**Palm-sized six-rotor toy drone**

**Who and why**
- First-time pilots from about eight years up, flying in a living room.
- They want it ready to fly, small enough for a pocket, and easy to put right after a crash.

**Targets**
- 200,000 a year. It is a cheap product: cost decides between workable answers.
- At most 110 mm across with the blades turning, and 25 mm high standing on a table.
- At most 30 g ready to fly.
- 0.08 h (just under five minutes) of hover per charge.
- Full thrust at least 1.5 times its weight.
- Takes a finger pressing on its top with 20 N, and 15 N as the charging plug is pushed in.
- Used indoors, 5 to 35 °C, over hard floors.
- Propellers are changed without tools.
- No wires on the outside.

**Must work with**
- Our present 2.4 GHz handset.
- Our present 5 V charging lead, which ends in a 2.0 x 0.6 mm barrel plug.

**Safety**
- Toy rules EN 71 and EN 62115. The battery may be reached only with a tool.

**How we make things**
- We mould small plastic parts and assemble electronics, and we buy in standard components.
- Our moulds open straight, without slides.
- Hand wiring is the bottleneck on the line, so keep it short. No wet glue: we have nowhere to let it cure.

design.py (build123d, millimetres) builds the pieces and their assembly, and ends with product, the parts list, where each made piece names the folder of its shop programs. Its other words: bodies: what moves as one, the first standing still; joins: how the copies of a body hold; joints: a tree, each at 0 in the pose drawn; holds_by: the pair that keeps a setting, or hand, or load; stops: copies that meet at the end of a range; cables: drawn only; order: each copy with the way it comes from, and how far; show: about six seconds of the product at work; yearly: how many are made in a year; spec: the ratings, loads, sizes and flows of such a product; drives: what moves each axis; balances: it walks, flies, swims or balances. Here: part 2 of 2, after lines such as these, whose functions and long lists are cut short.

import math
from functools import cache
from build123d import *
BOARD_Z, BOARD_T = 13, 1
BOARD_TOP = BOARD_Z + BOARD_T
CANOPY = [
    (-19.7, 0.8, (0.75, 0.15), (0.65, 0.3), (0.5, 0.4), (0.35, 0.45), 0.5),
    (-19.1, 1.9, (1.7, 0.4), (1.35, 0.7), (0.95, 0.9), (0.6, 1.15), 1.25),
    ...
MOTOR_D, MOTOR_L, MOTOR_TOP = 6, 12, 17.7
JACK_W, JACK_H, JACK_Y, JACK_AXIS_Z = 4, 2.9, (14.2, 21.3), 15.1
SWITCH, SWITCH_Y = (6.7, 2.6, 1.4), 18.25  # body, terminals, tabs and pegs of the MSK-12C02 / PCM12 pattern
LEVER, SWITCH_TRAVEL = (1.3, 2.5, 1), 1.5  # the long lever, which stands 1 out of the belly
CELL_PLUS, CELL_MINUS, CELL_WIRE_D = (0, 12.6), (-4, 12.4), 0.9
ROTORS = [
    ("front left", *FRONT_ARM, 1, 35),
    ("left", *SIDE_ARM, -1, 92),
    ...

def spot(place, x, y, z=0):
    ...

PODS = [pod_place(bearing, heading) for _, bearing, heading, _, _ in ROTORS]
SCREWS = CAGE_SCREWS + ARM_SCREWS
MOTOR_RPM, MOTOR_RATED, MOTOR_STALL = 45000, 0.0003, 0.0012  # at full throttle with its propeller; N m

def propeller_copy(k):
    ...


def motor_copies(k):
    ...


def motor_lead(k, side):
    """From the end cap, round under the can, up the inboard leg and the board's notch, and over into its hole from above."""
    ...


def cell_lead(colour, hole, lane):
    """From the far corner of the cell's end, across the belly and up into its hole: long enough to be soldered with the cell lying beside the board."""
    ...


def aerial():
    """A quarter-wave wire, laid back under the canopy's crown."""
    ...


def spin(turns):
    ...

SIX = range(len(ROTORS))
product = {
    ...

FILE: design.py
    "joins": [
        ["Upper shell-1", "Lower shell-1", "snap"],  # at the six tips; the screws clamp the board between the shells
        ["Charging jack-1", "Frame board-1", "solder"],
        ["Switch body-1", "Frame board-1", "solder"],
        ["Cell pad-1", "Frame board-1", "glue"],  # the pad is self-adhesive on both faces
        ["Cell-1", "Cell pad-1", "glue"],
        *[[f"Motor can-{k + 1}", "Lower shell-1", "press"] for k in SIX],  # into crush ribs, down to the post
        *[[propeller_copy(k), f"Motor shaft-{k + 1}", "press"] for k in SIX],
        *[[f"Collar ring-{n + 1}", "Upper shell-1", "glue"] for n in range(3)],  # self-adhesive
    ],
    "joints": [
        *[{"name": ROTORS[k][0], "type": "hinge", "on": "frame", "moves": f"{ROTORS[k][0]} rotor", "at": list(spot(PODS[k], 0, 0, MOTOR_TOP)), "axis": [0, 0, 1]} for k in SIX],
        {"name": "power", "type": "slide", "on": "frame", "moves": "switch lever", "at": [SWITCH_TRAVEL / 2, SWITCH_Y, BOARD_Z - SWITCH[2] / 2],
         "axis": [-1, 0, 0], "range": [0, SWITCH_TRAVEL], "holds_by": ["Switch lever-1", "Switch body-1"]},
    ],
    "stops": [{"joint": "power", "at": end, "between": ["Switch lever-1", "Switch body-1"]} for end in (0, SWITCH_TRAVEL)],
    "drives": [{"joint": ROTORS[k][0], "by": [f"Motor can-{k + 1}", f"Motor shaft-{k + 1}"], "rated": MOTOR_RATED, "peak": MOTOR_STALL,
                "speed": MOTOR_RPM * 6, "brake": False} for k in SIX],
    "balances": True,
    # Rails: CELL, 3.7 V, to the main switch Q8 (12 A) and the charger U5 only. The cell gives 4.4 A, and 8.8 A for seconds;
    #   its own protection board cuts off at a short circuit, and when it is flat or overcharged.
    #   VBAT, from CELL through Q8, about 2.7 A in flight and 3.7 A at full throttle, to the six motors and the six lamps.
    #   +3V0, from the regulator U4, which VBAT feeds through Q9 or +5V through D10, 40 mA, to controller U1, inertial sensor U2, radio U3, amplifier U6 and the eyes.
    #   +5V, from a USB lead in the jack J2 through the fuse F1 and past the clamp D7, 0.18 A, to U5, which is set to charge at 0.14 A, and U4. U1 reads the status of U5,
    #   and lights the red eye D8 while the cell charges and the green eye D9 when it is full.
    # Motors: each takes 0.6 A (2.2 A stalled) by its two leads from the pads M1 to M6, through the low-side MOSFETs Q1 to Q6 (5.7 A), one PWM output each.
    # Sensors: U2, the divider that watches the cell and the shunt R7 with its amplifier U6 are on the board; the radio has the wire aerial. There are no brakes or encoders.
    #   By R7, U1 holds the six drives together to 4.4 A, and stops them within 0.3 s when a blocked rotor takes more than the throttle accounts for.
    # Stop: SW1 off, or a lead in the jack, turns Q8 off and so parts motors, lamps and regulator from the cell. The cell charges with SW1 either way.
    "cables": [*[motor_lead(k, side) for k in SIX for side in (1, -1)], cell_lead("black", CELL_MINUS, 0), cell_lead("red", CELL_PLUS, 1), aerial()],
    "order": [
        {"put": ["Lower shell-1"]},
        {"group": "electrics", "steps": [
            {"put": ["Frame board-1"]},
            {"put": ["Charging jack-1"], "from": [0, 0, 1], "travel": 8},
            {"put": ["Switch body-1", "Switch lever-1"], "from": [0, 0, -1], "travel": 8},
            {"put": ["Cell pad-1"], "from": [0, 0, -1], "travel": 12},
            {"put": ["Cell-1", "Cell end-1"], "from": [0, 0, -1], "travel": 12},
        ]},
        {"put": ["@electrics"], "from": [0, 0, 1], "travel": 18},
        # Each motor goes through the board by itself, its leads in the notch, and is pressed on its can's face down to the post.
        # Its leads are then soldered from above, with the switch off.
        *[{"put": motor_copies(k), "from": [0, 0, 1], "travel": 14} for k in SIX],
        {"put": ["Upper shell-1"], "from": [0, 0, 1], "travel": 14},
        {"put": [f"Screw-{n + 1}" for n in range(len(SCREWS))], "from": [0, 0, -1], "travel": 16},
        {"put": [f"Collar ring-{n + 1}" for n in range(3)], "from": [0, 0, 1], "travel": 8},
        {"put": [propeller_copy(k) for k in SIX], "from": [0, 0, 1], "travel": 8},
    ],
    "show": [
        {"move": {"power": SWITCH_TRAVEL}, "seconds": 0.6},
        {"light": True, "seconds": 0.4},
        {"move": spin(2), "seconds": 1.5},
        {"move": spin(14), "seconds": 3.5, "steady": True},
    ],
    # The loads are a hand's. The board and both shells share them, and from about 22 N the cage lands on the floor, which spares the arms.
    "spec": {"grams": 25.2, "volts": 3.7, "watts": 9.8, "run_hours": 0.08, "size": [None, None, 24],
             "loads": [{"on": "Upper shell-1", "newtons": 20, "way": [0, 0, -1], "at": [0, 0, BOARD_TOP + max(row[-1] for row in CANOPY)]},  # a finger
                       {"on": "Charging jack-1", "newtons": 15, "way": [0, -1, 0], "at": [0, JACK_Y[1], JACK_AXIS_Z]}]},  # the plug
}
